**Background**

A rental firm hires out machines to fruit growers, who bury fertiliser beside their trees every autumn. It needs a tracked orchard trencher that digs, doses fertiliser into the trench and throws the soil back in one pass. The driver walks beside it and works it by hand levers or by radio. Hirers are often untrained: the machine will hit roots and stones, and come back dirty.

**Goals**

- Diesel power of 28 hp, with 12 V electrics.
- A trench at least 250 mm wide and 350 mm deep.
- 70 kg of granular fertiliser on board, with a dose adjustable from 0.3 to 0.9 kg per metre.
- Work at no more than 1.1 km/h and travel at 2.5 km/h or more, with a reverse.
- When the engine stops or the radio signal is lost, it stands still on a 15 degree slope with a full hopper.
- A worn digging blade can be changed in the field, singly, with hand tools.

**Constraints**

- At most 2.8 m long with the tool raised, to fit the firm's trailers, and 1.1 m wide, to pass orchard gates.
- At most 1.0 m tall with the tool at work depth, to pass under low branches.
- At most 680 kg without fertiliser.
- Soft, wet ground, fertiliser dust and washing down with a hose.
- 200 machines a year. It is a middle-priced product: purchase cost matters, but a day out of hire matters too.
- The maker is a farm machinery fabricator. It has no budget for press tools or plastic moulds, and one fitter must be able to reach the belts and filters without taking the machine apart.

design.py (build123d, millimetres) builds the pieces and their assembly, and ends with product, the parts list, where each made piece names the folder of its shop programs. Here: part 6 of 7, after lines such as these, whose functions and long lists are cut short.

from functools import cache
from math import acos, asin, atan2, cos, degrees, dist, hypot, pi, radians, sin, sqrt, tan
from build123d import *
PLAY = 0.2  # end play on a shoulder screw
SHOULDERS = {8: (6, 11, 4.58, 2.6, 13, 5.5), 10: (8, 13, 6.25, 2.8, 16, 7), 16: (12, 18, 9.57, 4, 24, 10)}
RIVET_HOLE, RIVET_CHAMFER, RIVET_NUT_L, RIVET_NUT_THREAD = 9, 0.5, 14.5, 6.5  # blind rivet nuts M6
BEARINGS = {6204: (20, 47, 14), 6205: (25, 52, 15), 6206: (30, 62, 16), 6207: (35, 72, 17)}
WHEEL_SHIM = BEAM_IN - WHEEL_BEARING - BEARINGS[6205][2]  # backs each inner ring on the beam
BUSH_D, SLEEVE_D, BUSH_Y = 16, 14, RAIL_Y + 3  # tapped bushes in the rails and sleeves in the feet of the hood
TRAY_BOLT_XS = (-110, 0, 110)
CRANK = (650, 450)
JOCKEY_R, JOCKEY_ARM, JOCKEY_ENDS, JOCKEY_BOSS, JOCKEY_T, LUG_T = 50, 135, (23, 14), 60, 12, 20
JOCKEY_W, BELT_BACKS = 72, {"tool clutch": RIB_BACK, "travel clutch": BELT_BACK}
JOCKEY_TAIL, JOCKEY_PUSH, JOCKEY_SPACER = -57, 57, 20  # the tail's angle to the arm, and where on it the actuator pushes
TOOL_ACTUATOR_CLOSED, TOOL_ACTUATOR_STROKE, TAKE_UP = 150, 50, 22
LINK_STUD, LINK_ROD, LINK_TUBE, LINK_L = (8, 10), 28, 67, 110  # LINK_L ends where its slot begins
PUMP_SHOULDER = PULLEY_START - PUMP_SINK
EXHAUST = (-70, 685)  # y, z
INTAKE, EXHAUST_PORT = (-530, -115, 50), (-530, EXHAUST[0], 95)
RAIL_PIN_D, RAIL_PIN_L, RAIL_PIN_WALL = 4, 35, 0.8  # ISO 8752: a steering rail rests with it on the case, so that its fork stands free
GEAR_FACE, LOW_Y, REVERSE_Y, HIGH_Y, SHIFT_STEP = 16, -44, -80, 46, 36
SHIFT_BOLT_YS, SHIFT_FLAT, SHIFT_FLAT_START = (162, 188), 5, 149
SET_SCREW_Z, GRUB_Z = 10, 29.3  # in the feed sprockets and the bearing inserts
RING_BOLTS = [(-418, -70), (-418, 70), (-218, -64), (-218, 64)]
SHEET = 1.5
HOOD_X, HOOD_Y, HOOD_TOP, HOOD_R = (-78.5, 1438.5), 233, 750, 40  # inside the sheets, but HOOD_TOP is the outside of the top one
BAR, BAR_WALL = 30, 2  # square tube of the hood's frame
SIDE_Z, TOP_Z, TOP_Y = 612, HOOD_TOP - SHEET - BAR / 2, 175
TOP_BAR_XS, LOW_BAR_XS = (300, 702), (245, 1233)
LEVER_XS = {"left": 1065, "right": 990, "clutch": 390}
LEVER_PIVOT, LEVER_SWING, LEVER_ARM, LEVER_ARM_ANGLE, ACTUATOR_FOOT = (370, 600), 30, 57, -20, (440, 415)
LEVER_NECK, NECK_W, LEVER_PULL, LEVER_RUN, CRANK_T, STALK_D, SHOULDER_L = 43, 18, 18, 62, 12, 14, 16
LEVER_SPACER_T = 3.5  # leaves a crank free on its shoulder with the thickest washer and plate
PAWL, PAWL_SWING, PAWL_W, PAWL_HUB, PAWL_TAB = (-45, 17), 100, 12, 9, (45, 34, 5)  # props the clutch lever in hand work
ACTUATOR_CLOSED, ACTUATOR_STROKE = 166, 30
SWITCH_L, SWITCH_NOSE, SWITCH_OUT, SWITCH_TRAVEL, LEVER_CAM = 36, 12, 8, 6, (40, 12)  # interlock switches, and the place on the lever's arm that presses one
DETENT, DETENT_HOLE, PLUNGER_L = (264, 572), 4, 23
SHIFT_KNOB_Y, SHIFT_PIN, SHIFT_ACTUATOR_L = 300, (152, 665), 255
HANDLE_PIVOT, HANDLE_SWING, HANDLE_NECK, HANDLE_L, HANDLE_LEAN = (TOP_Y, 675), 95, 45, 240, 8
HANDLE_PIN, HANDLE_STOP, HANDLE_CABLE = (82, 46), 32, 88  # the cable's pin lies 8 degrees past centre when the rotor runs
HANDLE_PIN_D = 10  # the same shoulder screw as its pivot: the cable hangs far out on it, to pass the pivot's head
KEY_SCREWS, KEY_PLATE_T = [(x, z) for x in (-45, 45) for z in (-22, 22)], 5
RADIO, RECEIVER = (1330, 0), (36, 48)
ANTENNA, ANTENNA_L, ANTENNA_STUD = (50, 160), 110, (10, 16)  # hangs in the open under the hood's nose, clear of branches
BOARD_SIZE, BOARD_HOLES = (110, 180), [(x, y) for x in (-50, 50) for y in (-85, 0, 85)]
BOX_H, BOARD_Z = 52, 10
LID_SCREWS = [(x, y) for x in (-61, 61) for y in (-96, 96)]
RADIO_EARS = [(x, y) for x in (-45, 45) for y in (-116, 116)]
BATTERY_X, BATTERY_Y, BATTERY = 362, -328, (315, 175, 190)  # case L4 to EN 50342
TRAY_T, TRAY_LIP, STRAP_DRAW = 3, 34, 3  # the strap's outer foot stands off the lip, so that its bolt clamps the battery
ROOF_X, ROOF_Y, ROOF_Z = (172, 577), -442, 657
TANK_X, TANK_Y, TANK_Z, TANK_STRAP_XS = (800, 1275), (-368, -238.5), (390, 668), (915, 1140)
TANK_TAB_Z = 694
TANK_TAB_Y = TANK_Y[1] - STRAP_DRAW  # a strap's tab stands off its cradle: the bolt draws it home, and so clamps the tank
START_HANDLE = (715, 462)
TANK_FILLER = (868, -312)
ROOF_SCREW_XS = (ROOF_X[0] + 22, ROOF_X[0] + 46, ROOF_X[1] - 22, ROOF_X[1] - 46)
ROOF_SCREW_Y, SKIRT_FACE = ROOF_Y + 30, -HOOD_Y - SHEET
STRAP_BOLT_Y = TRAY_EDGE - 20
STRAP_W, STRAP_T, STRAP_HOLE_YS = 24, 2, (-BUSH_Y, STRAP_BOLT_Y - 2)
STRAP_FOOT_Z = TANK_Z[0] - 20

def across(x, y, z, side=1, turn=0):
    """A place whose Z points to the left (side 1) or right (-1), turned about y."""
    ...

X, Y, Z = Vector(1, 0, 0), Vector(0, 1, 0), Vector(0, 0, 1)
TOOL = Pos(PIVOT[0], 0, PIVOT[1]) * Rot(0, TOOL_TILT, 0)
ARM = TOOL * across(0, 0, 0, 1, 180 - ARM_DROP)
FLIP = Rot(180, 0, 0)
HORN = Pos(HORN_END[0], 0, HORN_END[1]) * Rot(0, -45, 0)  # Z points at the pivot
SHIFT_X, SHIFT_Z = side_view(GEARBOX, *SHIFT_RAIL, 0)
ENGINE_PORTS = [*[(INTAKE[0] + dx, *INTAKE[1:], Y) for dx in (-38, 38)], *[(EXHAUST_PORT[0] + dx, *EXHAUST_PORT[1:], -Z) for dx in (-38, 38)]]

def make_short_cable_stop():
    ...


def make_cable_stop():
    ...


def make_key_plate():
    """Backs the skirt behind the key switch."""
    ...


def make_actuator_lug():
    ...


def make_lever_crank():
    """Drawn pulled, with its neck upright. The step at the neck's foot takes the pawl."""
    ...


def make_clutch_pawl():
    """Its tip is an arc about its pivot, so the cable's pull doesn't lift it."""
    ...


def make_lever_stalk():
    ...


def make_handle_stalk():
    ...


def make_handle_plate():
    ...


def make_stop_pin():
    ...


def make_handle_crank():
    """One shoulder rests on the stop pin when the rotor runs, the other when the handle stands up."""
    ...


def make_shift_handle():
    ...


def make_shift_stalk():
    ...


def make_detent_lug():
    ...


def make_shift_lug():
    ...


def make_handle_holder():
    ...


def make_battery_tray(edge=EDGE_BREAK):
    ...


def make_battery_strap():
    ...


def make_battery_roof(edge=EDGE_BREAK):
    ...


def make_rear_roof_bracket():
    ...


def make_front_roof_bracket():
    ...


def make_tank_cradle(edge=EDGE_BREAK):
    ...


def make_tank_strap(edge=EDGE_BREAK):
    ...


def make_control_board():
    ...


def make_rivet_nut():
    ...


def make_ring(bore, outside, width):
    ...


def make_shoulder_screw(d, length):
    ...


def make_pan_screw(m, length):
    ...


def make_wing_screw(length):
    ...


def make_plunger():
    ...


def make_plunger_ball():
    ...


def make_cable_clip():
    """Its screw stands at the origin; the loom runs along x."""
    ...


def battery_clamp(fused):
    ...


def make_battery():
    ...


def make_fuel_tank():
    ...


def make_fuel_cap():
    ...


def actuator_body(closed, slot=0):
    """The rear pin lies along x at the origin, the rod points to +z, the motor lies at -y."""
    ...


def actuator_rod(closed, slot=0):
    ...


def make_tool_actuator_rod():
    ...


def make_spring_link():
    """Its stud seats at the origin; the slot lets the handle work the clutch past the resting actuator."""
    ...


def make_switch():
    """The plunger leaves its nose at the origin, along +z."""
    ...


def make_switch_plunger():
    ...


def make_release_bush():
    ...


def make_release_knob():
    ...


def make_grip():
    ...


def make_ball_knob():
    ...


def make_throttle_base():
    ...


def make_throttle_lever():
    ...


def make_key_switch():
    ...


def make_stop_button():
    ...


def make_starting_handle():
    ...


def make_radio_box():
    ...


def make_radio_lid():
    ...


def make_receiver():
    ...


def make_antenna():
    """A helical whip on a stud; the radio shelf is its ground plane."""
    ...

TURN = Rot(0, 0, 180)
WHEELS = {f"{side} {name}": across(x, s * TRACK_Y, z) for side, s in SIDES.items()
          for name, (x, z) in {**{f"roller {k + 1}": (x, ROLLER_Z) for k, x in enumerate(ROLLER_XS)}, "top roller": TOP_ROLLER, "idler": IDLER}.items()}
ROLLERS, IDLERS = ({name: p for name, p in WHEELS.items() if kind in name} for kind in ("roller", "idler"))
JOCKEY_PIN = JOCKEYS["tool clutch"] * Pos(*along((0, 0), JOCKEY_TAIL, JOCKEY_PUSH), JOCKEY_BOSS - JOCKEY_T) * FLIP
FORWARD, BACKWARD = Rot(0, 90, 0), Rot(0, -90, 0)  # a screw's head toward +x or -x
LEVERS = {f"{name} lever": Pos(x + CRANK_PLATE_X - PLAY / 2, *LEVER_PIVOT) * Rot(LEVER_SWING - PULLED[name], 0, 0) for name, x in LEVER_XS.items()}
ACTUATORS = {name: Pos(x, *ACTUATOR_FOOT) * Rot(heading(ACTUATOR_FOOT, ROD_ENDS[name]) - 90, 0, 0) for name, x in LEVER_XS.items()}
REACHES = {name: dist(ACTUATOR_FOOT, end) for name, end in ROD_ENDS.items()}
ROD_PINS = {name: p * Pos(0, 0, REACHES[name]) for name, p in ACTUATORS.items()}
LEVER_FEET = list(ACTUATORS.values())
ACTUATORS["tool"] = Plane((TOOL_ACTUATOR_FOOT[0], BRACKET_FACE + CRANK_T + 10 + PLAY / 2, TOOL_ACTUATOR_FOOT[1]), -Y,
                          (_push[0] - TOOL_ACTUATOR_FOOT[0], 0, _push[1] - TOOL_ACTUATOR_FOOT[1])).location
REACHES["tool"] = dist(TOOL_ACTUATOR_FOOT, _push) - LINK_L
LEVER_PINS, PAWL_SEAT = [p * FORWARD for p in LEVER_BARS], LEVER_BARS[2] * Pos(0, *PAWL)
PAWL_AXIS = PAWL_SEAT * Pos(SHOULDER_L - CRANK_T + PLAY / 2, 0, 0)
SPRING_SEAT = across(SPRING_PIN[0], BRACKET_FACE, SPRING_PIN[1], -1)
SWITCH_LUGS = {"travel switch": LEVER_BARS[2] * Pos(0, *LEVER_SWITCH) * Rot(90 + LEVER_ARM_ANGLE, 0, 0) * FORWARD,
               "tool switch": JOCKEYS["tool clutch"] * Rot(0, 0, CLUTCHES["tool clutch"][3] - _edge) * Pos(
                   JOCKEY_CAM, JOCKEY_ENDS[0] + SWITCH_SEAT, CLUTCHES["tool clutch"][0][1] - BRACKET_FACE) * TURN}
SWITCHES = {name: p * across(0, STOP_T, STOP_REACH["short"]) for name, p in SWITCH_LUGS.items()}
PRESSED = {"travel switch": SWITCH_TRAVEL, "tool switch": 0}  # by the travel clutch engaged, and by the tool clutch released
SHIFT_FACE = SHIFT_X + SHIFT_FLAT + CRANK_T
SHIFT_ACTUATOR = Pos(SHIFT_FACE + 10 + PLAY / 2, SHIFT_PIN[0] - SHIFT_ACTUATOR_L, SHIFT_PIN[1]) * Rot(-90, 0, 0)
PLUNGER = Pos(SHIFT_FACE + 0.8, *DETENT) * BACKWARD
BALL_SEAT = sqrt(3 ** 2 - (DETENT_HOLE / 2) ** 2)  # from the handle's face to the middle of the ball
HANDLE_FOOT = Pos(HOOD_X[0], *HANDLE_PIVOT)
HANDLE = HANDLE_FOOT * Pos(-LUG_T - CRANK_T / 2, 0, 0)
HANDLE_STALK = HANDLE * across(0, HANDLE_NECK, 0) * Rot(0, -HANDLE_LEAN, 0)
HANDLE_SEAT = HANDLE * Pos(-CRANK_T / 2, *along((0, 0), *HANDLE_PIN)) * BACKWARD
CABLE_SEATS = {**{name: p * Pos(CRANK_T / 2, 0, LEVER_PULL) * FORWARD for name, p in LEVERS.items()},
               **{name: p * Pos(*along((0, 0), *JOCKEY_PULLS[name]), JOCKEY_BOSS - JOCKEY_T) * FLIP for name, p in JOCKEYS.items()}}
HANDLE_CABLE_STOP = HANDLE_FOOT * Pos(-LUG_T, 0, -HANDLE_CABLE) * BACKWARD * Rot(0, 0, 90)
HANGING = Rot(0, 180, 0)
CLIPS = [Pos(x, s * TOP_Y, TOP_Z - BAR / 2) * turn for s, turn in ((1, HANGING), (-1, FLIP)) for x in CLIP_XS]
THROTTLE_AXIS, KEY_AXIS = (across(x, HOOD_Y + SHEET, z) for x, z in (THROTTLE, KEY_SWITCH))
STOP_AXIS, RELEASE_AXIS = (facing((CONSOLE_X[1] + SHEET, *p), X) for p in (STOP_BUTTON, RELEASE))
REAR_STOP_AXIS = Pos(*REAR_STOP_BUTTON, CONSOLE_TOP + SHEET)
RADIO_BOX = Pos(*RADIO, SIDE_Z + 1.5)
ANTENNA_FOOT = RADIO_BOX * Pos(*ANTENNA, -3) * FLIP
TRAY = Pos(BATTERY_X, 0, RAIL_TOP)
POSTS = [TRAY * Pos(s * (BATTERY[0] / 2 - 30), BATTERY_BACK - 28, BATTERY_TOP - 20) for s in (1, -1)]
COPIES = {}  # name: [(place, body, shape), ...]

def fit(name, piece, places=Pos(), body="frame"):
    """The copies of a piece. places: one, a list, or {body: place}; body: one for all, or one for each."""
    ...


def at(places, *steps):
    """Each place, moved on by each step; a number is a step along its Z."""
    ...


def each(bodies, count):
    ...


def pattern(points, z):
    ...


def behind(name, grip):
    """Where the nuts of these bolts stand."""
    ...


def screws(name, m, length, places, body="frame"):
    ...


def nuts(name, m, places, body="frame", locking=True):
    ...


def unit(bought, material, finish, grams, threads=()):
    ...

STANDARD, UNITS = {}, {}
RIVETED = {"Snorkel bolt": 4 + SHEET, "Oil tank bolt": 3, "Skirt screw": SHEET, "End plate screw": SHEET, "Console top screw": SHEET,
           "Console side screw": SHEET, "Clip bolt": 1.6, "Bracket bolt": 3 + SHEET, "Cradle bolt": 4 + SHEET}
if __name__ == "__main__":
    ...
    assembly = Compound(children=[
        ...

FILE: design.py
        *fit("Cable stop", make_cable_stop(), HANDLE_CABLE_STOP),  # Cable stop
        *fit("Switch lug", make_short_cable_stop(), at(SWITCH_LUGS, 0)),  # Switch lug
        *fit("Interlock switch", make_switch(), at(SWITCHES, 0)),  # Interlock switch
        *fit("Switch plunger", make_switch_plunger(), {name: p * Pos(0, 0, SWITCH_OUT - PRESSED[name]) for name, p in SWITCHES.items()}),  # Switch plunger
        *fit("Clutch pawl", make_clutch_pawl(), PAWL_AXIS * Rot(PAWL_SWING, 0, 0), "pawl"),  # Clutch pawl
        *fit("Actuator lug", make_actuator_lug(), [Pos(x - 10 - PLAY / 2 - CRANK_T, *ACTUATOR_FOOT) for x in LEVER_XS.values()]),  # Actuator lug
        *fit("Lever crank", make_lever_crank(), LEVERS),  # Lever crank
        *fit("Lever stalk", make_lever_stalk(), at(LEVERS, LEVER_NECK), list(LEVERS)),  # Lever stalk
        *fit("Lever pivot", make_shoulder_screw(HANDLE_PIN_D, SHOULDER_L), at(PAWL_SEAT, Pos(SHOULDER_L + PLAY, 0, 0) * FORWARD) + at(HANDLE_FOOT, Pos(-LUG_T - SHOULDER_L - PLAY, 0, 0) * BACKWARD) + at(HANDLE_SEAT, SHOULDER_L + PLAY), ["frame", "frame", "tool handle"]),  # Lever pivot
        *fit("Cable pin", make_shoulder_screw(8, 20), at([*CABLE_SEATS.values(), SPRING_SEAT], 20 + PLAY), [*CABLE_SEATS, "frame"]),  # Cable pin
        *fit("Grip", make_grip(), at(LEVERS, LEVER_NECK + 48) + at(HANDLE_STALK, HANDLE_L - 60), [*LEVERS, "tool handle"]),  # Grip
        *fit("Actuator", actuator_body(ACTUATOR_CLOSED, ACTUATOR_STROKE), LEVER_FEET, [f"{name} actuator" for name in LEVER_XS]),  # Actuator
        *fit("Actuator rod", actuator_rod(ACTUATOR_CLOSED, ACTUATOR_STROKE), at(ROD_PINS, 0), [f"{name} actuator rod" for name in LEVER_XS]),  # Actuator rod
        *fit("Tool actuator", actuator_body(TOOL_ACTUATOR_CLOSED), ACTUATORS["tool"], "tool actuator"),  # Tool actuator
        *fit("Tool actuator rod", make_tool_actuator_rod(), at(ACTUATORS["tool"], REACHES["tool"]), "tool actuator rod"),  # Tool actuator rod
        *fit("Spring link", make_spring_link(), at(ACTUATORS["tool"], REACHES["tool"]), "tool actuator rod"),  # Spring link
        *fit("Actuator base pin", make_shoulder_screw(8, 20), at(LEVER_FEET, Pos(10 + PLAY / 2, 0, 0) * FORWARD) + at([SHIFT_ACTUATOR, ACTUATORS["tool"]], Pos(-10 - PLAY / 2, 0, 0) * BACKWARD)),  # Actuator base pin
        *fit("Actuator rod pin", make_shoulder_screw(8, 20), at(ROD_PINS, Pos(10 + PLAY / 2, 0, 0) * FORWARD) + [SHIFT_ACTUATOR * Pos(10 + PLAY / 2, 0, SHIFT_ACTUATOR_L) * FORWARD] + at(JOCKEY_PIN, JOCKEY_SPACER + 20 + PLAY), [*LEVERS, "shift", "tool clutch"]),  # Actuator rod pin
        *fit("Shift actuator", actuator_body(SHIFT_ACTUATOR_L - SHIFT_STEP), SHIFT_ACTUATOR),  # Shift actuator
        *fit("Shift actuator rod", actuator_rod(SHIFT_ACTUATOR_L - SHIFT_STEP), at(SHIFT_ACTUATOR, SHIFT_ACTUATOR_L), "shift"),  # Shift actuator rod
        *fit("Shift lug", make_shift_lug(), Pos(SHIFT_ACTUATOR.position + (10 + PLAY / 2) * X)),  # Shift lug
        *fit("Shift handle", make_shift_handle(), Pos(SHIFT_X + SHIFT_FLAT, 0, 0), "shift"),  # Shift handle
        *fit("Shift stalk", make_shift_stalk(), Pos(SHIFT_FACE - CRANK_T / 2, SHIFT_KNOB_Y, SIDE_Z), "shift"),  # Shift stalk
        *fit("Ball knob", make_ball_knob(), Pos(SHIFT_FACE - CRANK_T / 2, SHIFT_KNOB_Y, SIDE_Z + 85), "shift"),  # Ball knob
        *screws("Shift bolt", 6, 25, [Pos(SHIFT_FACE, y, SHIFT_Z) * FORWARD for y in SHIFT_BOLT_YS], "shift"),  # Shift bolt
        *fit("Detent lug", make_detent_lug(), Pos(LOW_BAR_XS[1] - 7, DETENT[0], SIDE_Z - BAR / 2) * HANGING * Rot(0, 0, 90)),  # Detent lug
        *fit("Plunger", make_plunger(), PLUNGER),  # Plunger
        *fit("Plunger ball", make_plunger_ball(), Pos(SHIFT_FACE + BALL_SEAT, *DETENT), "detent"),  # Plunger ball
        *fit("Handle plate", make_handle_plate(), HANDLE_FOOT),  # Handle plate
        *fit("Stop pin", make_stop_pin(), HANDLE_FOOT * Pos(0, 0, -HANDLE_STOP) * BACKWARD),  # Stop pin
        *fit("Handle crank", make_handle_crank(), HANDLE, "tool handle"),  # Handle crank
        *fit("Handle stalk", make_handle_stalk(), HANDLE_STALK, "tool handle"),  # Handle stalk
        *fit("Handle spring", make_ring(10.2, 20, SHOULDER_L + PLAY - CRANK_T), HANDLE * Pos(-CRANK_T / 2, 0, 0) * BACKWARD),  # Handle spring
        *fit("Throttle base", make_throttle_base(), THROTTLE_AXIS),  # Throttle base
        *fit("Throttle lever", make_throttle_lever(), THROTTLE_AXIS * TURN, "throttle"),  # Throttle lever
        *nuts("Throttle nut", 8, THROTTLE_AXIS * Pos(0, 0, -SHEET) * FLIP),  # Throttle nut
        *fit("Key switch", make_key_switch(), KEY_AXIS),  # Key switch
        *fit("Key plate", make_key_plate(), at(KEY_AXIS, -SHEET)),  # Key plate
        *fit("Stop button", make_stop_button(), [STOP_AXIS, REAR_STOP_AXIS]),  # Stop button
        *fit("Release bush", make_release_bush(), RELEASE_AXIS),  # Release bush
        *fit("Release knob", make_release_knob(), RELEASE_AXIS, "brake release"),  # Release knob
        *fit("Panel nut", make_ring(22, 30, 5), at([KEY_AXIS * Pos(0, 0, -KEY_PLATE_T), STOP_AXIS, REAR_STOP_AXIS, RELEASE_AXIS], -SHEET - 5)),  # Panel nut
        *fit("Radio box", make_radio_box(), RADIO_BOX),  # Radio box
        *screws("Radio box bolt", 5, 16, at(RADIO_BOX, *pattern(RADIO_EARS, 3))),  # Radio box bolt
        *nuts("Radio box nut", 5, behind("Radio box bolt", 6)),  # Radio box nut
        *fit("Control board", make_control_board(), at(RADIO_BOX, BOARD_Z)),  # Control board
        *fit("Receiver", make_receiver(), RADIO_BOX * Pos(*RECEIVER, BOARD_Z + 1.6)),  # Receiver
        *fit("Board screw", make_pan_screw(3, 8), at(RADIO_BOX, *pattern(BOARD_HOLES, BOARD_Z + 1.6))),  # Board screw
        *fit("Radio lid", make_radio_lid(), at(RADIO_BOX, BOX_H)),  # Radio lid
        *fit("Radio lid screw", make_pan_screw(4, 12), at(RADIO_BOX, *pattern(LID_SCREWS, BOX_H + 4))),  # Radio lid screw
        *fit("Antenna", make_antenna(), ANTENNA_FOOT),  # Antenna
        *nuts("Antenna nut", ANTENNA_STUD[0], behind("Antenna", 3)),  # Antenna nut
        *fit("Cable clip", make_cable_clip(), CLIPS),  # Cable clip
        *screws("Clip bolt", 6, 16, at(CLIPS, 1.6)),  # Clip bolt
        # Right side
        *fit("Battery tray", make_battery_tray(), TRAY),  # Battery tray
        *screws("Tray bolt", 8, 12, at(TRAY, *pattern([(dx, -BUSH_Y) for dx in TRAY_BOLT_XS if dx], TRAY_T))),  # Tray bolt
        *fit("Battery", make_battery(), TRAY * Pos(0, BATTERY_Y, TRAY_T)),  # Battery
        *fit("Plus clamp", battery_clamp(True), POSTS[0]),  # Plus clamp
        *fit("Minus clamp", battery_clamp(False), POSTS[1]),  # Minus clamp
        *fit("Battery strap", make_battery_strap(), TRAY),  # Battery strap
        *screws("Battery bolt", 8, 20, at(TRAY, Pos(0, -BUSH_Y, TRAY_T + STRAP_T), Pos(0, STRAP_BOLT_Y - 2, TRAY_LIP + STRAP_DRAW + STRAP_T))),  # Battery bolt
        *nuts("Battery nut", 8, behind("Battery bolt", TRAY_T + STRAP_DRAW + STRAP_T)[1]),  # Battery nut
        *fit("Rear roof bracket", make_rear_roof_bracket(), Pos(ROOF_X[0], 0, 0)),  # Rear roof bracket
        *fit("Front roof bracket", make_front_roof_bracket(), Pos(ROOF_X[1], 0, 0)),  # Front roof bracket
        *screws("Bracket bolt", 6, 20, [across(x, SKIRT_FACE - 3, SIDE_Z, -1) for x in ROOF_SCREW_XS]),  # Bracket bolt
        *fit("Battery roof", make_battery_roof()),  # Battery roof
        *screws("Roof screw", 6, 12, [Pos(x, ROOF_SCREW_Y, ROOF_Z) for x in (ROOF_X[0] + 20, ROOF_X[1] - 20)]),  # Roof screw
        *nuts("Roof nut", 6, behind("Roof screw", SHEET + 3)),  # Roof nut
        *fit("Tank cradle", make_tank_cradle(), [Pos(x, 0, 0) for x in TANK_STRAP_XS]),  # Tank cradle

        *screws("Cradle bolt", 6, 20, [across(x, TANK_Y[1], SIDE_Z, -1) for x in TANK_STRAP_XS]),  # Cradle bolt
        *fit("Fuel tank", make_fuel_tank()),  # Fuel tank
        *fit("Fuel cap", make_fuel_cap(), Pos(*TANK_FILLER, TANK_Z[1] + 36)),  # Fuel cap
        *fit("Tank strap", make_tank_strap(), [Pos(x, 0, 0) for x in TANK_STRAP_XS]),  # Tank strap
        *screws("Strap top bolt", 8, 20, [across(x, TANK_TAB_Y - 2, TANK_TAB_Z, -1) for x in TANK_STRAP_XS]),  # Strap top bolt
        *screws("Strap foot bolt", 8, 16, [across(x, TANK_Y[0] - 2, STRAP_FOOT_Z, -1) for x in TANK_STRAP_XS]),  # Strap foot bolt
        *nuts("Strap nut", 8, behind("Strap top bolt", 6 + STRAP_DRAW + SHEET) + behind("Strap foot bolt", 6)),  # Strap nut
        *fit("Handle holder", make_handle_holder(), Pos(START_HANDLE[0], -HOOD_Y - 6, START_HANDLE[1])),  # Handle holder
        *fit("Starting handle", make_starting_handle(), Pos(START_HANDLE[0], -HOOD_Y + 8, START_HANDLE[1])),  # Starting handle
        *fit("Holder screw", make_wing_screw(16), Pos(START_HANDLE[0] - 23, -HOOD_Y - 6, START_HANDLE[1]) * BACKWARD),  # Holder screw
        *fit("Rivet nut", make_rivet_nut(), [p for name, grip in RIVETED.items() for p in behind(name, grip)]),  # Rivet nut
    ])

    # ======== The product
    def named(*names):
        """Copies: every one of a piece, or single ones by their numbered names."""
        return [copy for name in names for copy in ([f"{name}-{k + 1}" for k in range(len(COPIES[name]))] if name in COPIES else [name])]

    def record(copy):
        name, number = copy.rsplit("-", 1)
        return COPIES[name][int(number) - 1]

    @cache
    def extent(copy):
        return record(copy)[2].bounding_box(optimal=False)

    def touch(a, b):
        near = all(low <= high + 0.6 for p, q in ((a, b), (b, a)) for low, high in zip(extent(p).min, extent(q).max))
        return near and record(a)[1] == record(b)[1] and record(a)[2].distance_to(record(b)[2]) < 0.6

    def join(kind, first, *others):
        return [[a, b, kind] for a in named(first) for b in named(*others) if a != b and touch(a, b)]

    def pair(kind, a, *others):
        """Copy by copy."""
        return [[p, q, kind] for p, q in zip(named(a), named(*others))]

    def xyz(v):
        return [round(c, 4) + 0 for c in (v.position if isinstance(v, Location) else v)]

    def axis(place, way=Z):
        return (place * Pos(way)).position - place.position

    def put(way, travel, *names):
        return [{"put": named(*names), "from": xyz(way), "travel": travel}]

    def slide(travel, *names, way=Z):
        """Each copy comes in along an axis of its own."""
        steps = {}
        for copy in named(*names):
            steps.setdefault(tuple(xyz(axis(record(copy)[0], way))), []).append(copy)
        return [{"put": copies, "from": list(way), "travel": travel} for way, copies in steps.items()]

    def one_by_one(travel, *names):
        return [step for copy in named(*names) for step in slide(travel, copy)]

    def lead(path, *names):
        return [{"put": named(*names), "path": [xyz(move) for move in path]}]

    def bearing(name, number, way, travel=30):
        return put(way, travel, f"{name} inner-{number}", f"{name} outer-{number}")

    def group(name, way, travel, first, *steps):
        """Without a travel, way is a path."""
        return [{"group": name, "steps": [{"put": named(first)}, *[s for step in steps for s in step]]},
                *(put(way, travel, f"@{name}") if travel else lead(way, f"@{name}"))]

    def swung(steps, place, way, angle):
        """The last step ends with a turn into its place."""
        return [*steps[:-1], {**steps[-1], "turn": {"at": xyz(place), "axis": xyz(way), "angle": angle}}]

    def in_place(how, *names):
        return [{"put": [copy], "in_place": how} for copy in named(*names)]

    def hinge(name, on, place, way, swing=None, **more):
        return {"name": name, "type": "hinge", "on": on, "moves": name, "at": xyz(place), "axis": xyz(way), **({"range": swing} if swing else {}), **more}

    def slider(name, on, place, way, travel, **more):
        return {**hinge(name, on, place, way, travel, **more), "type": "slide"}

    def mesh(follows, drive, ratio, wheel, pinion):
        return {"follows": follows, "drive": drive, "ratio": ratio, "between": [wheel, pinion]}

    def band(follows, drive, wheel, driver, belt):
        return {"follows": follows, "drive": drive, "between": [wheel, driver], "belt": belt}

    def cable(d, finish, *points):
        """points: (x, y, z) on the frame, or (body, place)."""
        held = [(p[0], Vector(xyz(p[1]))) if isinstance(tuple(p)[0], str) else ("frame", Vector(p)) for p in points]
        ways = [(b[1] - a[1]).normalized() for a, b in zip(held, held[1:])]
        return {"d": d, "finish": finish,
                "through": [[body, xyz(p), xyz((a + b).normalized())] for (body, p), a, b in zip(held, ways[:1] + ways, ways + ways[-1:])]}

    def made(material, finish, names, **more):
        return {name: {"folder": name.lower().replace(" ", "_"), "material": material, "finish": finish, **more} for name in names.split(", ")}

    def rings(name, size, grams):
        bought = {"bought": f"BEARING {size}"} if size < 6206 else unit(
            f"sealed ball bearing {size}, " + " x ".join(map(str, BEARINGS[size])), "bearing steel 100Cr6", "bright steel", 0)
        return {f"{name} {part}": {**bought, **({"grams": round(grams * share)} if grams else {})} for part, share in (("inner", 0.35), ("outer", 0.65))}

    def two_parts(bought, material, **parts):
        return {name.replace("_", " "): unit(bought, material, *rest) for name, rest in parts.items()}

    GREEN, BLACK, CREAM, S235, CASE_STEEL = "#1b8f2a paint", "black paint", "#efe6c4 paint", "mild steel S235", "case-hardening steel 16MnCr5"
    S355, ZINC, BRIGHT, RUBBER, PLASTIC = "structural steel S355", "zinc steel", "bright steel", "black rubber", "black plastic"
    PIECES = {
        **made(S235, BLACK,
               "Left main rail, Right main rail, Front cross tube, Rear cross tube, Tube cap, Frame post, Rail bush, Lower keeper lug, "
               "Long cable stop, Short cable stop, Horn flange, Horn gusset, Cylinder guard, Cylinder beam, Cylinder lug, Engine bearer, "
               "Axle hanger, Pump foot, Pump bracket, Track beam, Roller stand, Fork sleeve, Sleeve cap, Idler fork, Fork stem, Stem cap, Track guide, "
               "Shaft housing, Housing flange, Hanger flange, Jockey arm, Jockey boss, Jockey spacer, Pivot web, Pivot base, Pivot rib, Left trunnion, "
               "Right trunnion, Trunnion flange, Hub cap, Blade disc, Trough, Trough side, Feeder foot, Feeder ear, Chute back, Chute side, "
               "Chute floor, Battery tray, Battery strap, Tank cradle, Tank strap"),
        **made(S355, BLACK, "Lower rail, Horn, Lift lever, Lift pin"), **made(S355, ZINC, "Handle stalk, Shift stalk"),
        **made(S355, ZINC, "Steering fork, Steering rail"),
        **made(S235, GREEN,
               "Soil hood, Soil hood side, Hood stay, Skirt, Rear flap, Hopper left wall, Hopper right wall, Hopper rear wall, Hopper front wall, "
               "Hopper ring, Baffle, Cowl side, Cowl roof, Rear foot rail, Front foot rail, Hood post, Left side rail, Right side rail, Top rail, "
               "Low end bar, Top end bar, Corner upright, Top cross bar, Low cross bar, Left hood skirt, Right hood skirt, Valve plate, Radio shelf, "
               "Rear plate, Front plate, Rear lid, Front lid, Outrigger, Console top rail, Console low rail, Console upright, Console rear top, "
               "Console front top, Console rear side, Console front side, Lever bar, Actuator lug, Shift lug, Handle holder, Rear roof bracket, "
               "Front roof bracket, Foot sleeve, Tool jockey lug, Travel jockey lug, Upper keeper lug, Detent lug, Cable stop, Handle plate, "
               "Stop pin, Lever pin, Lever cable stop, Clutch cable stop, Clutch bracket, Console strut, Console lug, Belt apron, Key plate"),
        "Switch lug": {"folder": "short_cable_stop", "material": S235, "finish": GREEN},
        **made(S235, CREAM, "Oval guard face, Oval guard rim, Oval guard tab, Oval guard foot, Belt guard face, Belt guard rim, Belt guard back, Battery roof"),
        **made(S235, ZINC, "Lever crank, Lever stalk, Handle crank, Shift handle, Keeper pin, Shift fork, Shift rail, Clutch pawl, Hanger shim"),
        **made("steel C45", BLACK, "Roller, Idler, Sprocket, Sprocket hub, Rotor hub, Seal shroud"),
        **made("alloy steel 42CrMo4", BLACK, "Left blade, Right blade, Centre share"),
        **made("steel C45", BRIGHT,
               "Wheel axle, Track shaft, Input shaft, Brake cup, Pulley spacer, Idler pin, Tool shaft, Layshaft, Rotor shaft, Cylinder pin"),
        **made(CASE_STEEL, BRIGHT,
               "Bull gear, Centre gear, Steering pinion, Countershaft, Low gear, Reverse gear, High gear, Reverse idler, Sliding cluster, "
               "Arm pinion, Arm wheel, Steering shaft, Seal sleeve"),
        **made("cast iron", BLACK, "Left gearbox half, Right gearbox half, Arm half, Engine pulley, Travel pulley, Tool pulley, Pump pulley"),
        **made("stainless steel 304", "stainless steel", "Feed shaft, Gate, Tail pipe, Heat shield"),
        **made("acetal (POM)", "white plastic", "Left feed screw, Right feed screw"),
        **made("phosphor bronze", "bronze", "Pivot bush, Brake cone"), **made("spring steel", "blackened steel", "Return spring, Clutch spring"),
        **made("FR4", "green plastic", "Control board"), **{name: {"bought": size} for name, size in STANDARD.items()}, **UNITS,
        **rings("Wheel bearing", 6205, 0), **rings("Counter bearing", 6205, 0), **rings("Small bearing", 6204, 0), **rings("Case bearing", 6207, 290),
        **rings("Housing bearing", 6207, 290), **rings("Arm bearing", 6206, 200),
        **two_parts("taper roller bearing 30208, 40 x 80 x 19.75", "bearing steel 100Cr6", Rotor_bearing_cone=("ground steel", 281),
                    Rotor_bearing_cup=("ground steel", 139)),
        **{name: {"bought": size}
           for size, names in {"ISO7089 M16": ("Axle washer", "Engine washer"), "ISO7089 M12": ("Jockey washer",), "ISO7089 M10": ("Lever washer",),
                               "DIN315 M6": ("Gate nut",), "ISO2338 8x24": ("Gearbox dowel", "Arm dowel"), "ISO4026 M6x5": ("Insert set screw",),
                               "ISO4026 M6x8": ("Sprocket set screw",), "ISO7045 M3x8": ("Board screw",),
                               "ISO7045 M4x12": ("Radio lid screw",), "ISO4762 M12x25": ("Pivot bolt",), "ISO4026 M10x12": ("Arm plug",)}.items()
           for name in names},
        **{name: unit(f"heavy washer {size}", "steel", ZINC, grams)
           for name, size, grams in (("End washer", "13 x 45 x 5", 57), ("Crank washer", "13 x 60 x 5", 106),
                                     ("Lever spacer", f"10.5 x 25 x {LEVER_SPACER_T}", 11), ("Spring seat", "8.4 x 32 x 2", 12), ("Pump washer", "6.4 x 24 x 2", 7))},
        **{name: unit(f"shoulder screw ISO 7379 {d} x {length}, M{m}", "steel", "blackened steel", round(d * d * (length + 26) / 160),
                      [(True, m, (0, 0, -length - PLAY - neck), (0, 0, -length - PLAY - thread))])
           for name, d, length in (("Jockey pivot", 16, JOCKEY_BOSS), ("Lever pivot", HANDLE_PIN_D, SHOULDER_L),
                                   ("Actuator base pin", 8, 20), ("Actuator rod pin", 8, 20), ("Cable pin", 8, 20))
           for m, thread, _, neck, *_ in [SHOULDERS[d]]},
        **{name: unit(f"rotary shaft seal {size}, type AS, nbr", "rubber", RUBBER, grams)
           for name, size, grams in (("Housing seal", "45 x 72 x 7", 32), ("Rotor seal", "40 x 62 x 7", 25), ("Layshaft seal", "30 x 47 x 7", 16),
                                     ("Counter seal", "25 x 42 x 6", 11))},
        "Rail seal": unit("double-lip wiper seal 18 x 24 x 3, metal cased, nbr", "rubber", RUBBER, 2),
        "Rail pin": unit(f"slotted spring pin ISO 8752 {RAIL_PIN_D} x {RAIL_PIN_L}, heavy duty, 11.24 kN", "spring steel", "blackened steel", 2),
        "Breather": unit("breather plug M16 x 1.5 with filter and sealing ring", "brass", "brass", 45, [(True, 16, (0, 0, 0), (0, 0, -12))]),
        **two_parts("spring-applied brake 16 N m, 12 V 30 W, bore 16, with hand release and dust covers", "steel", Brake=(BLACK, 3300),
                    Brake_hub=(BRIGHT, 180)),
        "Holder screw": unit("wing screw DIN 316 M6 x 16", "steel", ZINC, 12, [(True, 6, (0, 0, 0), (0, 0, -16))]),
        **{name: unit(f"V-belt {size}, 17 x 11", "rubber", RUBBER, grams)
           for name, size, grams in (("Travel belt", "LB 59, wrapped, for back-idler clutches", 295), ("Pump belt", "B 37.5", 190))},
        "Tool belt": unit("banded narrow V-belt 3/9J 2540 (3/3V 1000), three ribs, wrapped, for back-idler clutches", "rubber", RUBBER, 720),
        **{name: unit(f"sprocket {size}, bored and keyed", "steel C45", "blackened steel", grams,
                      [(False, 6, (0, r, SET_SCREW_Z), (0, hub, SET_SCREW_Z))] if r else ())
           for name, size, grams, r, hub in (("Lay sprocket", "16B-1, 15 teeth", 1500, 0, 0), ("Rotor sprocket", "16B-1, 18 teeth", 2200, 0, 0),
                                             ("Feed pinion", "08B-1, 10 teeth", 110, 8, 13.5), ("Feed wheel", "08B-1, 30 teeth", 700, 10, 20))},
        **two_parts("single-cylinder diesel engine 1.47 l, 20.6 kW at 2200 rpm, hopper cooled, with 12 V starter and its relay, 25 A generator, "
                    "fuel lift pump and stop solenoid",
                    "cast iron",
                    Engine=("dark grey paint", 130000, [(False, 8, (x, y, z), tuple(Vector(x, y, z) + 18 * way)) for x, y, z, way in ENGINE_PORTS]),
                    Crankshaft=("dark grey paint", 35000, [(False, 12, (0, 0, 368), (0, 0, 342))])),
        **two_parts("hydraulic gear pump 2.5 ml a turn, 160 bar", "steel", Pump=("aluminium", 1800),
                    Pump_shaft=(BRIGHT, 230, [(False, 6, (0, 0, PUMP_SHOULDER + 24), (0, 0, PUMP_SHOULDER + 10))])),
        **two_parts("hydraulic 4/3 valve with hand lever, two 12 V 2.5 A coils, load check and relief at 100 bar", "cast iron", Valve=(BLACK, 2800),
                    Valve_lever=(BLACK, 280)),
        **two_parts("hydraulic cylinder 50/25 x 140, eye ends for 25 mm pins, 180 bar", "steel", Cylinder_barrel=(BLACK, 3200),
                    Cylinder_rod=("chrome", 1900)),
        **two_parts("electric linear actuator 12 V 4 A, 800 N, 14 mm/s, stroke 30, self-locking, with end switches and a slotted rod end", "aluminium",
                    Actuator=("aluminium", 650), Actuator_rod=("chrome", 150)),
        **two_parts("electric linear actuator 12 V 4 A, 800 N, 14 mm/s, stroke 50, self-locking, with end switches and a rod end tapped M8", "aluminium",
                    Tool_actuator=("aluminium", 680),
                    Tool_actuator_rod=("chrome", 130, [(False, LINK_STUD[0], (0, 0, 0), (0, 0, -LINK_STUD[1] - 3))])),
        **two_parts("linear servo actuator 12 V 2 A, 250 N, 20 mm/s, stroke 72, with potentiometer and pulse input; its ball screw runs back with 30 N",
                    "aluminium",
                    Shift_actuator=("aluminium", 720), Shift_actuator_rod=("chrome", 200)),
        **{name: unit(f"flat idler pulley {2 * JOCKEY_R} x {JOCKEY_W} on sealed bearings, bore 12", *rest)
           for name, *rest in (("Jockey hub", "steel", BRIGHT, 200), ("Jockey wheel", "PA6-GF30", PLASTIC, 600))},
        **two_parts("two-bolt flange bearing, bore 20, bolts 90 apart, one set screw", "cast iron", Flange_housing=(BLACK, 390),
                    Flange_insert=(BRIGHT, 72, [(False, 6, (0, 10, GRUB_Z), (0, 14.1, GRUB_Z))])),
        **two_parts("throttle control with friction lever, stud M8", "steel", Throttle_base=(PLASTIC, 110, [(True, 8, (0, 0, 0), (0, 0, -12))]),
                    Throttle_lever=(PLASTIC, 40)),
        **two_parts("weld-on hinge 70 x 38 with a stop at 120 degrees", "steel", Hinge_leaf=(GREEN, 40), Lid_leaf=(GREEN, 24)),
        **two_parts("toggle latch 90 x 30, wire bail, to weld on, 1000 N", "steel", Latch_base=(ZINC, 15), Latch_lever=(ZINC, 20),
                    Latch_bail=(ZINC, 7)),
        "Latch catch": unit("catch plate for toggle latch 90, to weld on", "steel", ZINC, 8),
        "Track": unit("rubber track 180 x 72 x 37, with steel cords and iron cores", "rubber", RUBBER, 20000),
        "Arm chain": unit("roller chain 16B-1, simplex, 48 pitches", "steel", BRIGHT, 3300),
        "Feed chain": unit("roller chain 08B-1, simplex, 58 pitches", "steel", BRIGHT, 510),
        "Arm tensioner": unit("spring chain tensioner for 16B-1, with glide shoe, 135 N", "steel", ZINC, 520),
        "Feed tensioner": unit("spring chain tensioner for 08B-1, with glide shoe, 40 N", "steel", ZINC, 160),
        "Gear circlip": {**unit("shaft circlip DIN 471, for 35", "spring steel", "blackened steel", 5), "flexible": True},
        "Pin circlip": {**unit("shaft circlip DIN 471, for 25", "spring steel", "blackened steel", 3), "flexible": True},
        "Idler circlip": {**unit("shaft circlip DIN 471, for 16", "spring steel", "blackened steel", 1), "flexible": True},
        **two_parts("spring plunger with ball, M10 x 23, 24 to 45 N, with a locking patch", "steel",
                    Plunger=("blackened steel", 9, [(True, 10, (0, 0, 0), (0, 0, -PLUNGER_L))]), Plunger_ball=(BRIGHT, 1)),
        "Rivet nut": unit("blind rivet nut M6, knurled, reduced head", "steel", ZINC, 4,
                          [(False, 6, (0, 0, RIVET_NUT_L - RIVET_NUT_THREAD), (0, 0, RIVET_NUT_L))]),
        "Gate stud": unit("weld stud ISO 13918 PT M6 x 12", "steel", ZINC, 3, [(True, 6, (0, 0, 1), (0, 0, 12))]),
        "Spring link": unit("gas spring 8/18, stroke 25, 600 N, with an M8 stud and a slotted eye", "steel", BLACK, 170,
                            [(True, LINK_STUD[0], (0, 0, 0), (0, 0, -LINK_STUD[1]))]),
        **two_parts("plunger switch M8, 12 V 5 A, one make and one break contact, travel 6, IP67", "brass",
                    Interlock_switch=("chrome", 22, [(True, 8, (0, 0, 0), (0, 0, -SWITCH_NOSE))]), Switch_plunger=(BRIGHT, 2)),
        **two_parts("pull control with ball knob and twist lock, stroke 20, M22", "steel",
                    Release_bush=(ZINC, 90, [(True, 22, (0, 0, 0), (0, 0, -14))]), Release_knob=(PLASTIC, 125)),
        "Cable clip": unit("rubber-lined P-clip 16 x 15, for M6", "steel", ZINC, 9),
        "Plus clamp": unit("battery terminal clamp, plus, with a 40 A fuse for its side lead", "brass", "brass", 110),
        "Minus clamp": unit("battery terminal clamp, minus", "brass", "brass", 70),
        "Bearing shim": unit("shim ring DIN 988 63 x 80 x 1", "steel", BRIGHT, 15),  # chosen to leave the rotor 0.05 of end play
        "Wheel shim": unit(f"shim washer 25 x 32 x {WHEEL_SHIM}", "steel", BRIGHT, 2.4),
        "Filler ring": unit("sealing ring DIN 7603 A 16 x 20 x 1.5", "copper", "copper", 1.5),
        "Bore plug": unit("sealing end cap 47 x 7, nbr", "rubber", RUBBER, 18),
        "Filler plug": unit("screw plug DIN 908 M16 x 1.5", "steel", ZINC, 22, [(True, 16, (0, 0, 0), (0, 0, -12))]),
        "Grease nipple": unit("grease nipple DIN 71412 A M6", "steel", ZINC, 3, [(True, 6, (0, 0, 0), (0, 0, -5))]),
        "Silencer": unit("silencer for the diesel engine, outlet 38", "steel", "dark grey paint", 2200,
                         [(False, 6, (-150, 0, EXHAUST[1] - CRANK[1] - EXHAUST_PORT[2] + 28),
                           (-150, 0, EXHAUST[1] - CRANK[1] - EXHAUST_PORT[2] + 19))]),
        "Air cleaner": unit("oil-bath air cleaner with intake pipe", "steel", BLACK, 2400),
        "Intake hose": unit("ribbed intake hose, bore 48", "TPE", "#a9b0b6 plastic", 520),
        "Hose clip": {**unit("hose clip DIN 3017 50-70", "spring steel", ZINC, 13), "flexible": True},
        "Snorkel": unit("pre-cleaner with rain cap, elbow 48 and foot", "PP", PLASTIC, 550),
        "Oil tank": unit("hydraulic oil tank 3 l with strainer, return filter and filler cap", "steel", BLACK, 2000),
        "Fuel tank": unit("diesel tank 15 l with tap", "steel", BLACK, 4200),
        "Fuel cap": unit("fuel cap 48, vented", "aluminium", ZINC, 110),
        "Battery": unit("lead-acid starter battery 12 V 80 Ah, case L4", "PP", PLASTIC, 19500),
        "Starting handle": unit("starting handle of the diesel engine", "steel", ZINC, 420),
        "Grip": unit("push-on handle grip 27 x 78, for a bar of 14", "rubber", RUBBER, 25),
        "Ball knob": unit("ball knob DIN 319 C 40 M10", "bakelite", PLASTIC, 42, [(False, 10, (0, 0, 0), (0, 0, 20))]),
        "Handle spring": unit("disc springs DIN 2093 A 20, three in series", "spring steel", "blackened steel", 6),
        "Key switch": unit("key switch 12 V 30 A, off, radio, hand, start, M22", "zinc", PLASTIC, 90, [(True, 22, (0, 0, 0), (0, 0, -14))]),
        "Stop button": unit("emergency stop button 22, 12 V 10 A, break contact", "PA6", "red plastic", 60, [(True, 22, (0, 0, 0), (0, 0, -14))]),
        "Panel nut": unit("ring nut M22 x 1.5", "zinc", ZINC, 9, [(False, 22, (0, 0, 0), (0, 0, 5))]),
        "Radio box": unit("sealed box 204 x 134 x 56, IP65, with four cable glands", "ABS", "grey plastic", 260,
                          [(False, 3, (x, y, BOARD_Z), (x, y, BOARD_Z - 7)) for x, y in BOARD_HOLES] + [
                              (False, 4, (x, y, BOX_H), (x, y, BOX_H - 14)) for x, y in LID_SCREWS]),
        "Radio lid": unit("lid of the sealed box 204 x 134", "ABS", "grey plastic", 115),
        "Antenna": unit("outside whip antenna 433 MHz, IP67, stud M10, with RG174 lead and SMA plug", "brass", PLASTIC, 45,
                        [(True, ANTENNA_STUD[0], (0, 0, 0), (0, 0, -ANTENNA_STUD[1]))]),
        "Receiver": unit("coded radio receiver module 433 MHz with SMA socket, 5 V 20 mA, 11 switched outputs and a servo pulse", "FR4", "blue plastic", 12)}
    for plug in ("Filler plug", "Breather"):
        PIECES[plug]["threads"][0]["pitch"] = 1.5

    # MIG fillet welds; hinges and latches are spot welded
    WELDS = [("Front cross tube", "Track beam", "Tube cap", "Frame post", "Engine bearer"),
             ("Rear cross tube", "Track beam", "Tube cap", "Frame post", "Engine bearer", "Lower rail"),
             ("Frame post", "Left main rail", "Right main rail"), ("Horn", "Lower rail", "Horn flange"),
             ("Horn gusset", "Lower rail", "Horn", "Left main rail", "Right main rail", "Cylinder guard"),
             ("Cylinder beam", "Lower rail", "Cylinder lug"), ("Axle hanger", "Left main rail", "Right main rail"),
             ("Left main rail", "Pump foot", "Rail bush", "Lower keeper lug", "Long cable stop"),
             ("Right main rail", "Rail bush", "Short cable stop"), ("Track beam", "Roller stand", "Fork sleeve"),
             ("Fork sleeve", "Sleeve cap", "Sleeve nut"), ("Fork stem", "Idler fork", "Stem cap"),
             ("Shaft housing", "Housing flange", "Hanger flange"), ("Steering fork", "Steering rail"), ("Shift fork", "Shift rail"),
             ("Pivot web", "Pivot base", "Pivot rib"), ("Pivot base", "Pivot rib"), ("Left trunnion", "Trunnion flange"),
             ("Lift lever", "Right trunnion", "Lift pin"), ("Soil hood", "Soil hood side", "Hood stay"),
             ("Trough", "Trough side", "Feeder ear", "Chute side", "Gate stud"), ("Trough side", "Feeder foot"),
             ("Chute side", "Chute floor", "Chute back"), ("Oval guard rim", "Oval guard face", "Oval guard tab"),
             ("Oval guard face", "Oval guard foot"), ("Hopper rear wall", "Hopper left wall", "Hopper right wall"),
             ("Hopper front wall", "Hopper left wall", "Hopper right wall"),
             ("Hopper ring", "Hopper left wall", "Hopper right wall", "Hopper rear wall", "Hopper front wall", "Baffle"), ("Cowl roof", "Cowl side"),
             ("Hood post", "Rear foot rail", "Front foot rail", "Left side rail", "Right side rail", "Handle holder", "Travel jockey lug",
              "Gate stud"),
             ("Foot sleeve", "Rear foot rail", "Front foot rail"),
             ("Low end bar", "Left side rail", "Right side rail", "Corner upright", "Valve plate", "Radio shelf"),
             ("Low cross bar", "Left side rail", "Right side rail", "Radio shelf", "Shift lug"), ("Top end bar", "Corner upright", "Top rail"),
             ("Top rail", "Top cross bar", "Left hood skirt", "Right hood skirt"), ("Left side rail", "Outrigger", "Lever bar", "Upper keeper lug", "Console lug"),
             ("Outrigger", "Tool jockey lug", "Detent lug", "Clutch bracket"), ("Clutch cable stop", "Tool jockey lug", "Travel jockey lug"),
             ("Console rear side", "Console lug"), ("Cable stop", "Handle plate"), ("Lever bar", "Lever pin", "Lever cable stop", "Switch lug"),
             ("Clutch bracket", "Switch lug"),
             ("Console top rail", "Outrigger", "Console upright", "Console strut", "Lever bar"),
             ("Console low rail", "Console upright", "Console strut", "Actuator lug"), ("Right hood skirt", "Right side rail", "Hinge leaf"),
             ("Left hood skirt", "Latch catch"), ("Rear lid", "Lid leaf", "Latch base"), ("Front lid", "Lid leaf", "Latch base"),
             ("Belt guard face", "Belt guard rim"), ("Handle plate", "Corner upright", "Low end bar", "Stop pin"), ("Jockey arm", "Jockey boss", "Jockey spacer"),
             ("Lever crank", "Lever stalk"), ("Handle crank", "Handle stalk"), ("Shift handle", "Shift stalk")]
    # Bolts with a nut have a nylon insert. All bolts in tapped holes go in with thread locker, which also seals those that pass into a case
    # "glue" is retaining compound of low strength, which lets go under the jacking screws
    HALVES = ["Left gearbox half", "Right gearbox half"]
    JOINS = [*[j for first, *others in WELDS for j in join("weld", first, *others)],
             *pair("press", "Wheel bearing inner", *each(named("Wheel axle"), 2)),
             *pair("press", "Wheel bearing outer", *each(named("Roller")[:5] + ["Idler-1"] + named("Roller")[5:] + ["Idler-2"], 2)),
             *pair("press", "Case bearing inner", "Track shaft"), *pair("press", "Case bearing outer", *HALVES),
             *pair("press", "Housing bearing inner", "Track shaft", "Input shaft"), *pair("press", "Housing bearing outer", "Shaft housing"),
             *pair("press", "Housing seal", "Shaft housing"), *pair("glue", "Small bearing inner", "Input shaft"),
             *pair("press", "Brake cone", "Steering pinion"), *pair("press", "Rail seal", *HALVES * 3), *pair("press", "Rail pin", "Steering rail"),
             *pair("press", "Counter seal", HALVES[1]), *pair("press", "Seal shroud", "Rotor hub"),
             *pair("press", "Small bearing outer", HALVES[1]), *pair("glue", "Counter bearing inner", *each(("Countershaft", "Steering shaft"), 2)),
             *pair("press", "Counter bearing outer", *HALVES * 2), *pair("press", "Centre gear", "Steering shaft"),
             *pair("press", "Idler pin", HALVES[1]), *pair("press", "Gearbox dowel", HALVES[1], HALVES[1]),
             *pair("glue", "Arm dowel", "Arm half-2", "Arm half-2"),
             *pair("press", "Arm bearing inner", "Tool shaft", "Tool shaft", "Layshaft", "Layshaft"),
             *pair("press", "Arm bearing outer-2", "Left trunnion"), *pair("press", "Rotor bearing cone", "Rotor shaft", "Rotor shaft"),
             *join("glue", "Arm half", "Arm bearing outer", "Rotor bearing cup"),
             *join("crimp", "Rivet nut", "Right side rail", "Top rail", "Low end bar", "Top end bar", "Low cross bar", "Console top rail",
                   "Console low rail", "Console strut"),
             *join("clamp", "Battery", "Plus clamp", "Minus clamp"), *pair("press", "Rotor seal", "Arm half"),
             *pair("press", "Layshaft seal", "Arm half-2"), *pair("press", "Bore plug", "Arm half-1"), *pair("press", "Pivot bush", "Pivot web"),
             *pair("press", "Grip", "Lever stalk", "Handle stalk"), *pair("clamp", "Hose clip", "Intake hose", "Intake hose"),
             *pair("press", "Fuel cap", "Fuel tank"),  # a bayonet inside the cap holds it
             *pair("press", "Intake hose", "Air cleaner"), *pair("press", "Intake hose", "Snorkel"), *pair("solder", "Receiver", "Control board")]

    UP, DOWN = axis(TOOL), axis(HORN)
    OUT = {1: Y, 2: -Y}

    def wheel(name, number, body):
        """A roller or idler with its axle, bearings and shims."""
        k = list(WHEELS).index(body) + 1
        return (f"{name}-{number}", put(Y, 120, f"Wheel axle-{k}"), bearing("Wheel bearing", 2 * k - 1, Y), bearing("Wheel bearing", 2 * k, -Y),
                slide(10, f"Wheel shim-{2 * k - 1}", f"Wheel shim-{2 * k}"))

    def case_half(k):
        """Bearings, brake cup, steering pinion and track shaft of one gearbox half."""
        inside = -OUT[k]
        return [bearing("Case bearing", k, inside, 130), bearing("Counter bearing", k + 2, inside, 130), bearing("Counter bearing", k, inside, 130),
                put(inside, 110, f"Brake cup-{k}"), put(inside, 110, f"Lock bolt-{2 * k - 1}", f"Lock bolt-{2 * k}"),
                group(f"steering fork {k}", inside, 160, f"Steering rail-{k}", put(OUT[k], 100, f"Steering fork-{k}"),
                      put(axis(record(f"Steering rail-{k}")[0], X), 70, f"Steering pinion-{k}"), put(OUT[k], 30, f"Brake cone-{k}")),
                put(OUT[k], 110, f"Track shaft-{k}"), slide(20, f"Hub key-{2 * k + 3}", f"Hub key-{2 * k + 4}", way=X),
                put(inside, 110, f"Bull gear-{k}"), put(inside, 40, f"Gear circlip-{k}")]

    def housing(k, way):
        flanges = [put(way, 200, f"Housing flange-{k}")] + ([put(way, 130, f"Hanger flange-{k}")] if k < 3 else [])
        return [*group(f"housing {k}", way, 280, f"Shaft housing-{k}", *flanges), *bearing("Housing bearing", k, way, 120),
                *put(way, 100, f"Seal sleeve-{k}"), *put(way, 100, f"Housing seal-{k}")]

    CHASSIS = [
        [{"put": named("Track beam")}], put(Z, 80, "Front cross tube", "Rear cross tube", "Roller stand", "Fork sleeve"),
        put(Z, 80, "Sleeve cap", "Tube cap", "Sleeve nut"), put(Z, 80, "Frame post", "Engine bearer", "Lower rail"), put(Z, 80, "Cylinder beam"),
        put(Z, 100, "Cylinder lug"), put(DOWN, 60, "Horn"), put(DOWN, 30, "Horn flange"), put(Z, 80, "Left main rail", "Right main rail"),
        put(Y, 60, "Horn gusset-1"), put(-Y, 60, "Horn gusset-2"), put(-Y, 60, "Cylinder guard"), put(X, 160, "Axle hanger"),
        put(Z, 40, "Pump foot", "Rail bush", "Lower keeper lug", "Long cable stop", "Short cable stop")]
    GEARS_IN = group(
        "gearbox", X, 320, "Right gearbox half", put(Y, 40, "Gearbox dowel"), *case_half(2), bearing("Small bearing", 1, Y, 130),
        put(Y, 110, "Reverse idler"), put(Y, 130, "Idler pin"), put(-Y, 20, "Idler circlip-1"),
        group("countershaft", Y, 160, "Countershaft", slide(20, "Gear key-1", way=X), put(-Y, 130, "Low gear"),
              slide(20, "Gear key-2", "Gear key-3", way=X), put(-Y, 100, "Reverse gear")),
        group("steering shaft", Y, 220, "Steering shaft", put(Y, 140, "Centre gear")),
        group("input", Y, 220, "Input shaft", slide(20, "Feather key", way=X), put(-Y, 160, "Sliding cluster"),
              group("shift fork", axis(record("Shift fork-1")[0], -X), 60, "Shift rail", put(-Y, 200, "Shift fork"))),
        put(Y, 110, "High gear"), group("left half", Y, 420, "Left gearbox half", *case_half(1)), slide(50, "Gearbox bolt"), slide(30, "Gearbox nut"),
        slide(20, "Filler ring-1"), slide(30, "Filler plug-1"), housing(1, Y), housing(2, -Y), housing(3, Y), one_by_one(30, "Housing bolt"),
        slide(100, "Rail seal"), slide(40, "Rail pin", way=-Z), slide(70, "Return spring", way=-Z), slide(20, "Spring seat", way=-Z), slide(30, "Spring bolt"),
        slide(20, "Breather"), slide(40, "Counter seal"), slide(20, "Small key-3", way=X), put(-Y, 40, "Brake", "Brake hub"), slide(70, "Brake bolt"),
        slide(40, "Pump washer-2"), slide(50, "Pump end bolt-2"), slide(20, "Axle key", way=X), slide(80, "Sprocket hub"),
        slide(50, "Sprocket"), slide(40, "Sprocket bolt"))
    TRACKS_ON = [
        *[group(f"tension bolt {k}", X, 85, f"Tension bolt-{k}", put(-X, 110, f"Tension lock nut-{k}")) for k in (1, 2)],
        *[group(body, Z if "top" in body else -Z, 160, *wheel("Roller", k + 1, body)) for k, body in enumerate(ROLLERS)],
        *[group(f"idler fork {k}", -X, 260, f"Idler fork-{k}", put(X, 30, f"Fork stem-{k}"), put(X, 30, f"Stem cap-{k}"),
                group(body, -X, 130, *wheel("Idler", k, body)))
          for k, body in enumerate(IDLERS, 1)],
        slide(20, "Axle washer"), slide(40, "Axle bolt"), slide(30, "Track guide", way=Y), slide(50, "Guide bolt"), slide(16, "Guide nut"),
        slide(30, "Stem set bolt"), in_place("wound", "Track")]  # endless: levered on with the idler slid back
    ARM_UP = [
        put(Y, 40, "Arm dowel"), slide(30, "Layshaft seal"), put(Y, 70, "Bearing shim-2"),
        group("layshaft", Y, 180, "Layshaft", slide(20, "Layshaft key", way=X), put(-Y, 170, "Arm wheel"), put(Y, 70, "Lay sprocket"),
              bearing("Arm bearing", 3, Y), bearing("Arm bearing", 4, -Y, 130)),
        group("rotor shaft", Y, 150, "Rotor shaft", slide(20, "Sprocket key", way=X), put(Y, 150, "Rotor sprocket"),
              put(Y, 110, "Rotor bearing cone-1", "Rotor bearing cup-1"), put(-Y, 110, "Rotor bearing cone-2", "Rotor bearing cup-2")),
        group("tool shaft", Y, 80, "Tool shaft", slide(20, "Pinion key", way=X), put(-Y, 90, "Arm pinion"), bearing("Arm bearing", 1, -Y)),
        slide(60, "Arm tensioner"), slide(80, "Arm tensioner bolt"), in_place("opened", "Arm chain"), put(Y, 80, "Bearing shim-1"),
        put(Y, 360, "Arm half-1"), put(Y, 120, "Centre share"), slide(50, "Arm bolt", *named("Ear bolt")[2:]),
        slide(30, *named("Arm nut")[:-2]), slide(20, "Arm plug"),
        slide(90, "Rotor seal"), slide(30, "Bore plug"), slide(20, "Filler ring-2", "Filler ring-3"), slide(30, "Filler plug-2", "Filler plug-3"),
        group("left trunnion", Y, 300, "Left trunnion", put(Y, 200, "Trunnion flange")),
        group("right trunnion", -Y, 40, "Right trunnion", put(-Y, 140, "Lift lever"), put(-Y, 60, "Lift pin")), slide(20, *named("Lever washer")[2:]),
        slide(40, "Trunnion bolt", "Lever bolt"), bearing("Arm bearing", 2, Y, 120)]
    ROTOR_UP = [
        slide(20, *named("Hub key")[:4], way=X),
        *[group(f"blade set {k}", OUT[k], 110, f"Rotor hub-{k}", put(-OUT[k], 50, f"Blade disc-{k}"),
                put(OUT[k], 50, *named("Disc bolt")[6 * k - 6:6 * k]), put(-OUT[k], 30, *named("Disc nut")[6 * k - 6:6 * k]),
                put(Y, 70, *named("Left blade")[4 * k - 4:4 * k]), put(-Y, 70, *named("Right blade")[4 * k - 4:4 * k]),
                put(OUT[k], 40, *named("Blade bolt")[16 * k - 16:16 * k]), put(-OUT[k], 20, *named("Blade nut")[16 * k - 16:16 * k]),
                put(-OUT[k], 40, f"Seal shroud-{k}"))
          for k in (1, 2)],
        slide(30, *named("End washer")[-2:]), slide(40, "Hub bolt"), slide(20, "Hub cap"), slide(30, "Cap bolt")]
    FEEDER_UP = group(
        "feeder", UP, 500, "Trough", put(Y, 30, "Trough side-1"), put(-Y, 30, "Trough side-2"), put(axis(TOOL, -X), 60, "Feeder foot"),
        put(axis(TOOL, X), 60, "Feeder ear"), put(axis(TOOL, -X), 60, "Chute floor"), put(axis(TOOL, -X), 120, "Chute side"), slide(20, "Gate stud-1"),
        slide(25, "Gate"), slide(20, "Gate nut"), put(axis(TOOL, -X), 60, "Chute back"),
        put(UP, 170, "Left feed screw"), put(UP, 170, "Right feed screw"),
        group("feed shaft", -Y, 290, "Feed shaft", slide(20, "Feed key", way=X)), put(Y, 60, "Flange housing-1", "Flange insert-1"),
        put(-Y, 80, "Flange housing-2", "Flange insert-2"), slide(30, *named("Flange bolt")[:4]), slide(20, "Insert set screw"))
    TOOL_UP = group(
        "tool", DOWN, 500, "Arm half-2", *ARM_UP, *ROTOR_UP,
        group("soil hood", axis(ARM, Y), 500, "Soil hood", put(Y, 30, "Soil hood side-1"), put(-Y, 30, "Soil hood side-2"),
              put(-UP, 200, "Hood stay"), put(axis(TOOL, -X), 60, "Rear flap"), slide(30, *named("Skirt bolt")[6:]), slide(20, *named("Skirt nut")[6:])),
        *[lead([30 * OUT[1 + k // 2], axis(ARM, -400 * Y)], copy) for k, copy in enumerate(named("Stay bolt"))], put(Y, 20, "Skirt-1"),
        put(-Y, 20, "Skirt-2"), slide(30, *named("Skirt bolt")[:6]), slide(20, *named("Skirt nut")[:6]), FEEDER_UP,
        slide(25, *named("Foot bolt")[:-1]), slide(20, *named("Foot nut")[:-1]),
        slide(60, "Ear bolt-1", "Ear bolt-2"), slide(20, *named("Arm nut")[-2:]), slide(20, "Small key-2", "Feed wheel key", way=X), slide(60, "Feed tensioner"),
        slide(50, named("Foot rail bolt")[-1]), put(-Y, 50, "Feed pinion", "Feed wheel"),
        slide(20, "Sprocket set screw"), in_place("opened", "Feed chain"),
        group("oval guard", -Y, 120, "Oval guard rim", put(-Y, 20, "Oval guard face"), put(Y, 20, "Oval guard tab"), put(-Y, 20, "Oval guard foot")),
        slide(20, "Tab bolt-1", named("Foot bolt")[-1]), slide(20, named("Foot nut")[-1]),
        group("hopper", UP, 100, "Hopper ring", put(-UP, 80, "Baffle"), put(UP, 30, "Hopper rear wall", "Hopper front wall"),
              put(Y, 40, "Hopper left wall"), put(-Y, 40, "Hopper right wall")),
        *[lead([-12 * UP, 400 * Y * (1 if y > 0 else -1)], copy) for copy, (_, y) in zip(named("Ring bolt"), RING_BOLTS)],
        group("cowl", UP, 60, "Cowl roof", put(Y, 20, "Cowl side-1"), put(-Y, 20, "Cowl side-2")), slide(20, "Cowl bolt"), slide(20, "Cowl nut"),
        put(-Y, 40, "Cylinder barrel", "Cylinder rod"), slide(20, "Pin circlip-2"),
        *[group(f"pivot bracket {k}", OUT[k], 220, f"Pivot base-{k}", put(DOWN, 30, f"Pivot web-{k}"), put(OUT[k], 40, f"Pivot rib-{k}"),
                put(OUT[k], 40, f"Pivot bush-{k}"), put(DOWN, 20, f"Grease nipple-{k}"))
          for k in (1, 2)])
    HOOD_UP = group(
        "hood frame", Z, 420, "Low end bar", put(Z, 50, "Left side rail", "Right side rail", "Corner upright"), put(Z, 50, "Low cross bar"),
        put(Z, 50, "Top end bar"), put(Z, 50, "Top rail"), put(Z, 50, "Top cross bar"), put(-Z, 50, "Hood post", "Valve plate", "Radio shelf"),
        put(-Z, 50, "Rear foot rail", "Front foot rail"), put(-Z, 40, "Foot sleeve"), put(Y, 50, "Outrigger", "Lever bar", "Travel jockey lug"),
        put(Y, 20, *named("Console lug")[:-2], *named("Gate stud")[1:]), put(X, 20, "Clutch bracket"),
        put(Y, 50, "Console top rail"), put(-Z, 50, "Tool jockey lug", "Upper keeper lug", "Detent lug"), put(-X, 30, "Handle plate"),
        put(-X, 40, "Stop pin"), slide(20, "Lever pin", "Cable stop", "Lever cable stop", "Clutch cable stop", "Switch lug"),
        put(-Z, 50, "Console upright", "Console strut"), put(-Z, 50, "Console low rail"),
        put(-Z, 50, "Actuator lug"), put(Z, 150, "Shift lug"), put(-Y, 30, "Handle holder"), slide(20, "Rivet nut", way=-Z), slide(20, "Cable clip"),
        slide(20, "Clip bolt"), put(Z, 160, "Left hood skirt", "Right hood skirt"), put(Z, 20, "Latch catch"), put(-X, 120, "Valve", "Valve lever"),
        slide(80, "Valve bolt"), lead([27.5 * X, 150 * Z], "Oil tank"), one_by_one(25, "Oil tank bolt"),
        lead([-15 * Y, 27.5 * X, 150 * Z], "Heat shield"), one_by_one(25, *named("Skirt screw")[1:]),
        slide(30, "Antenna"), lead([25 * Z, -80 * Y, 150 * Z], "Antenna nut"),
        group("radio", Z, 150, "Radio box", group("board", Z, 70, "Control board", put(Z, 20, "Receiver")), slide(60, "Board screw"),
              put(Z, 20, "Radio lid"), slide(20, "Radio lid screw")),
        slide(20, "Radio box bolt"), slide(20, "Radio box nut"))
    JOCKEYS_ON = [
        group(f"jockey {k}", path, None, f"Jockey arm-{k}", slide(70, f"Jockey boss-{k}"), slide(20, "Jockey spacer") * (k == 1),
              put(way, 20, f"Jockey hub-{k}", f"Jockey wheel-{k}"), slide(20, f"Jockey washer-{k}"), slide(90, f"Jockey bolt-{k}"), slide(20, f"Cable pin-{k + 3}"))
        for k, way, path in ((1, -Y, [-95 * Z, 80 * X + 100 * Y, 90 * Z, 250 * Y]), (2, Y, [55 * Z, 300 * Y]))]
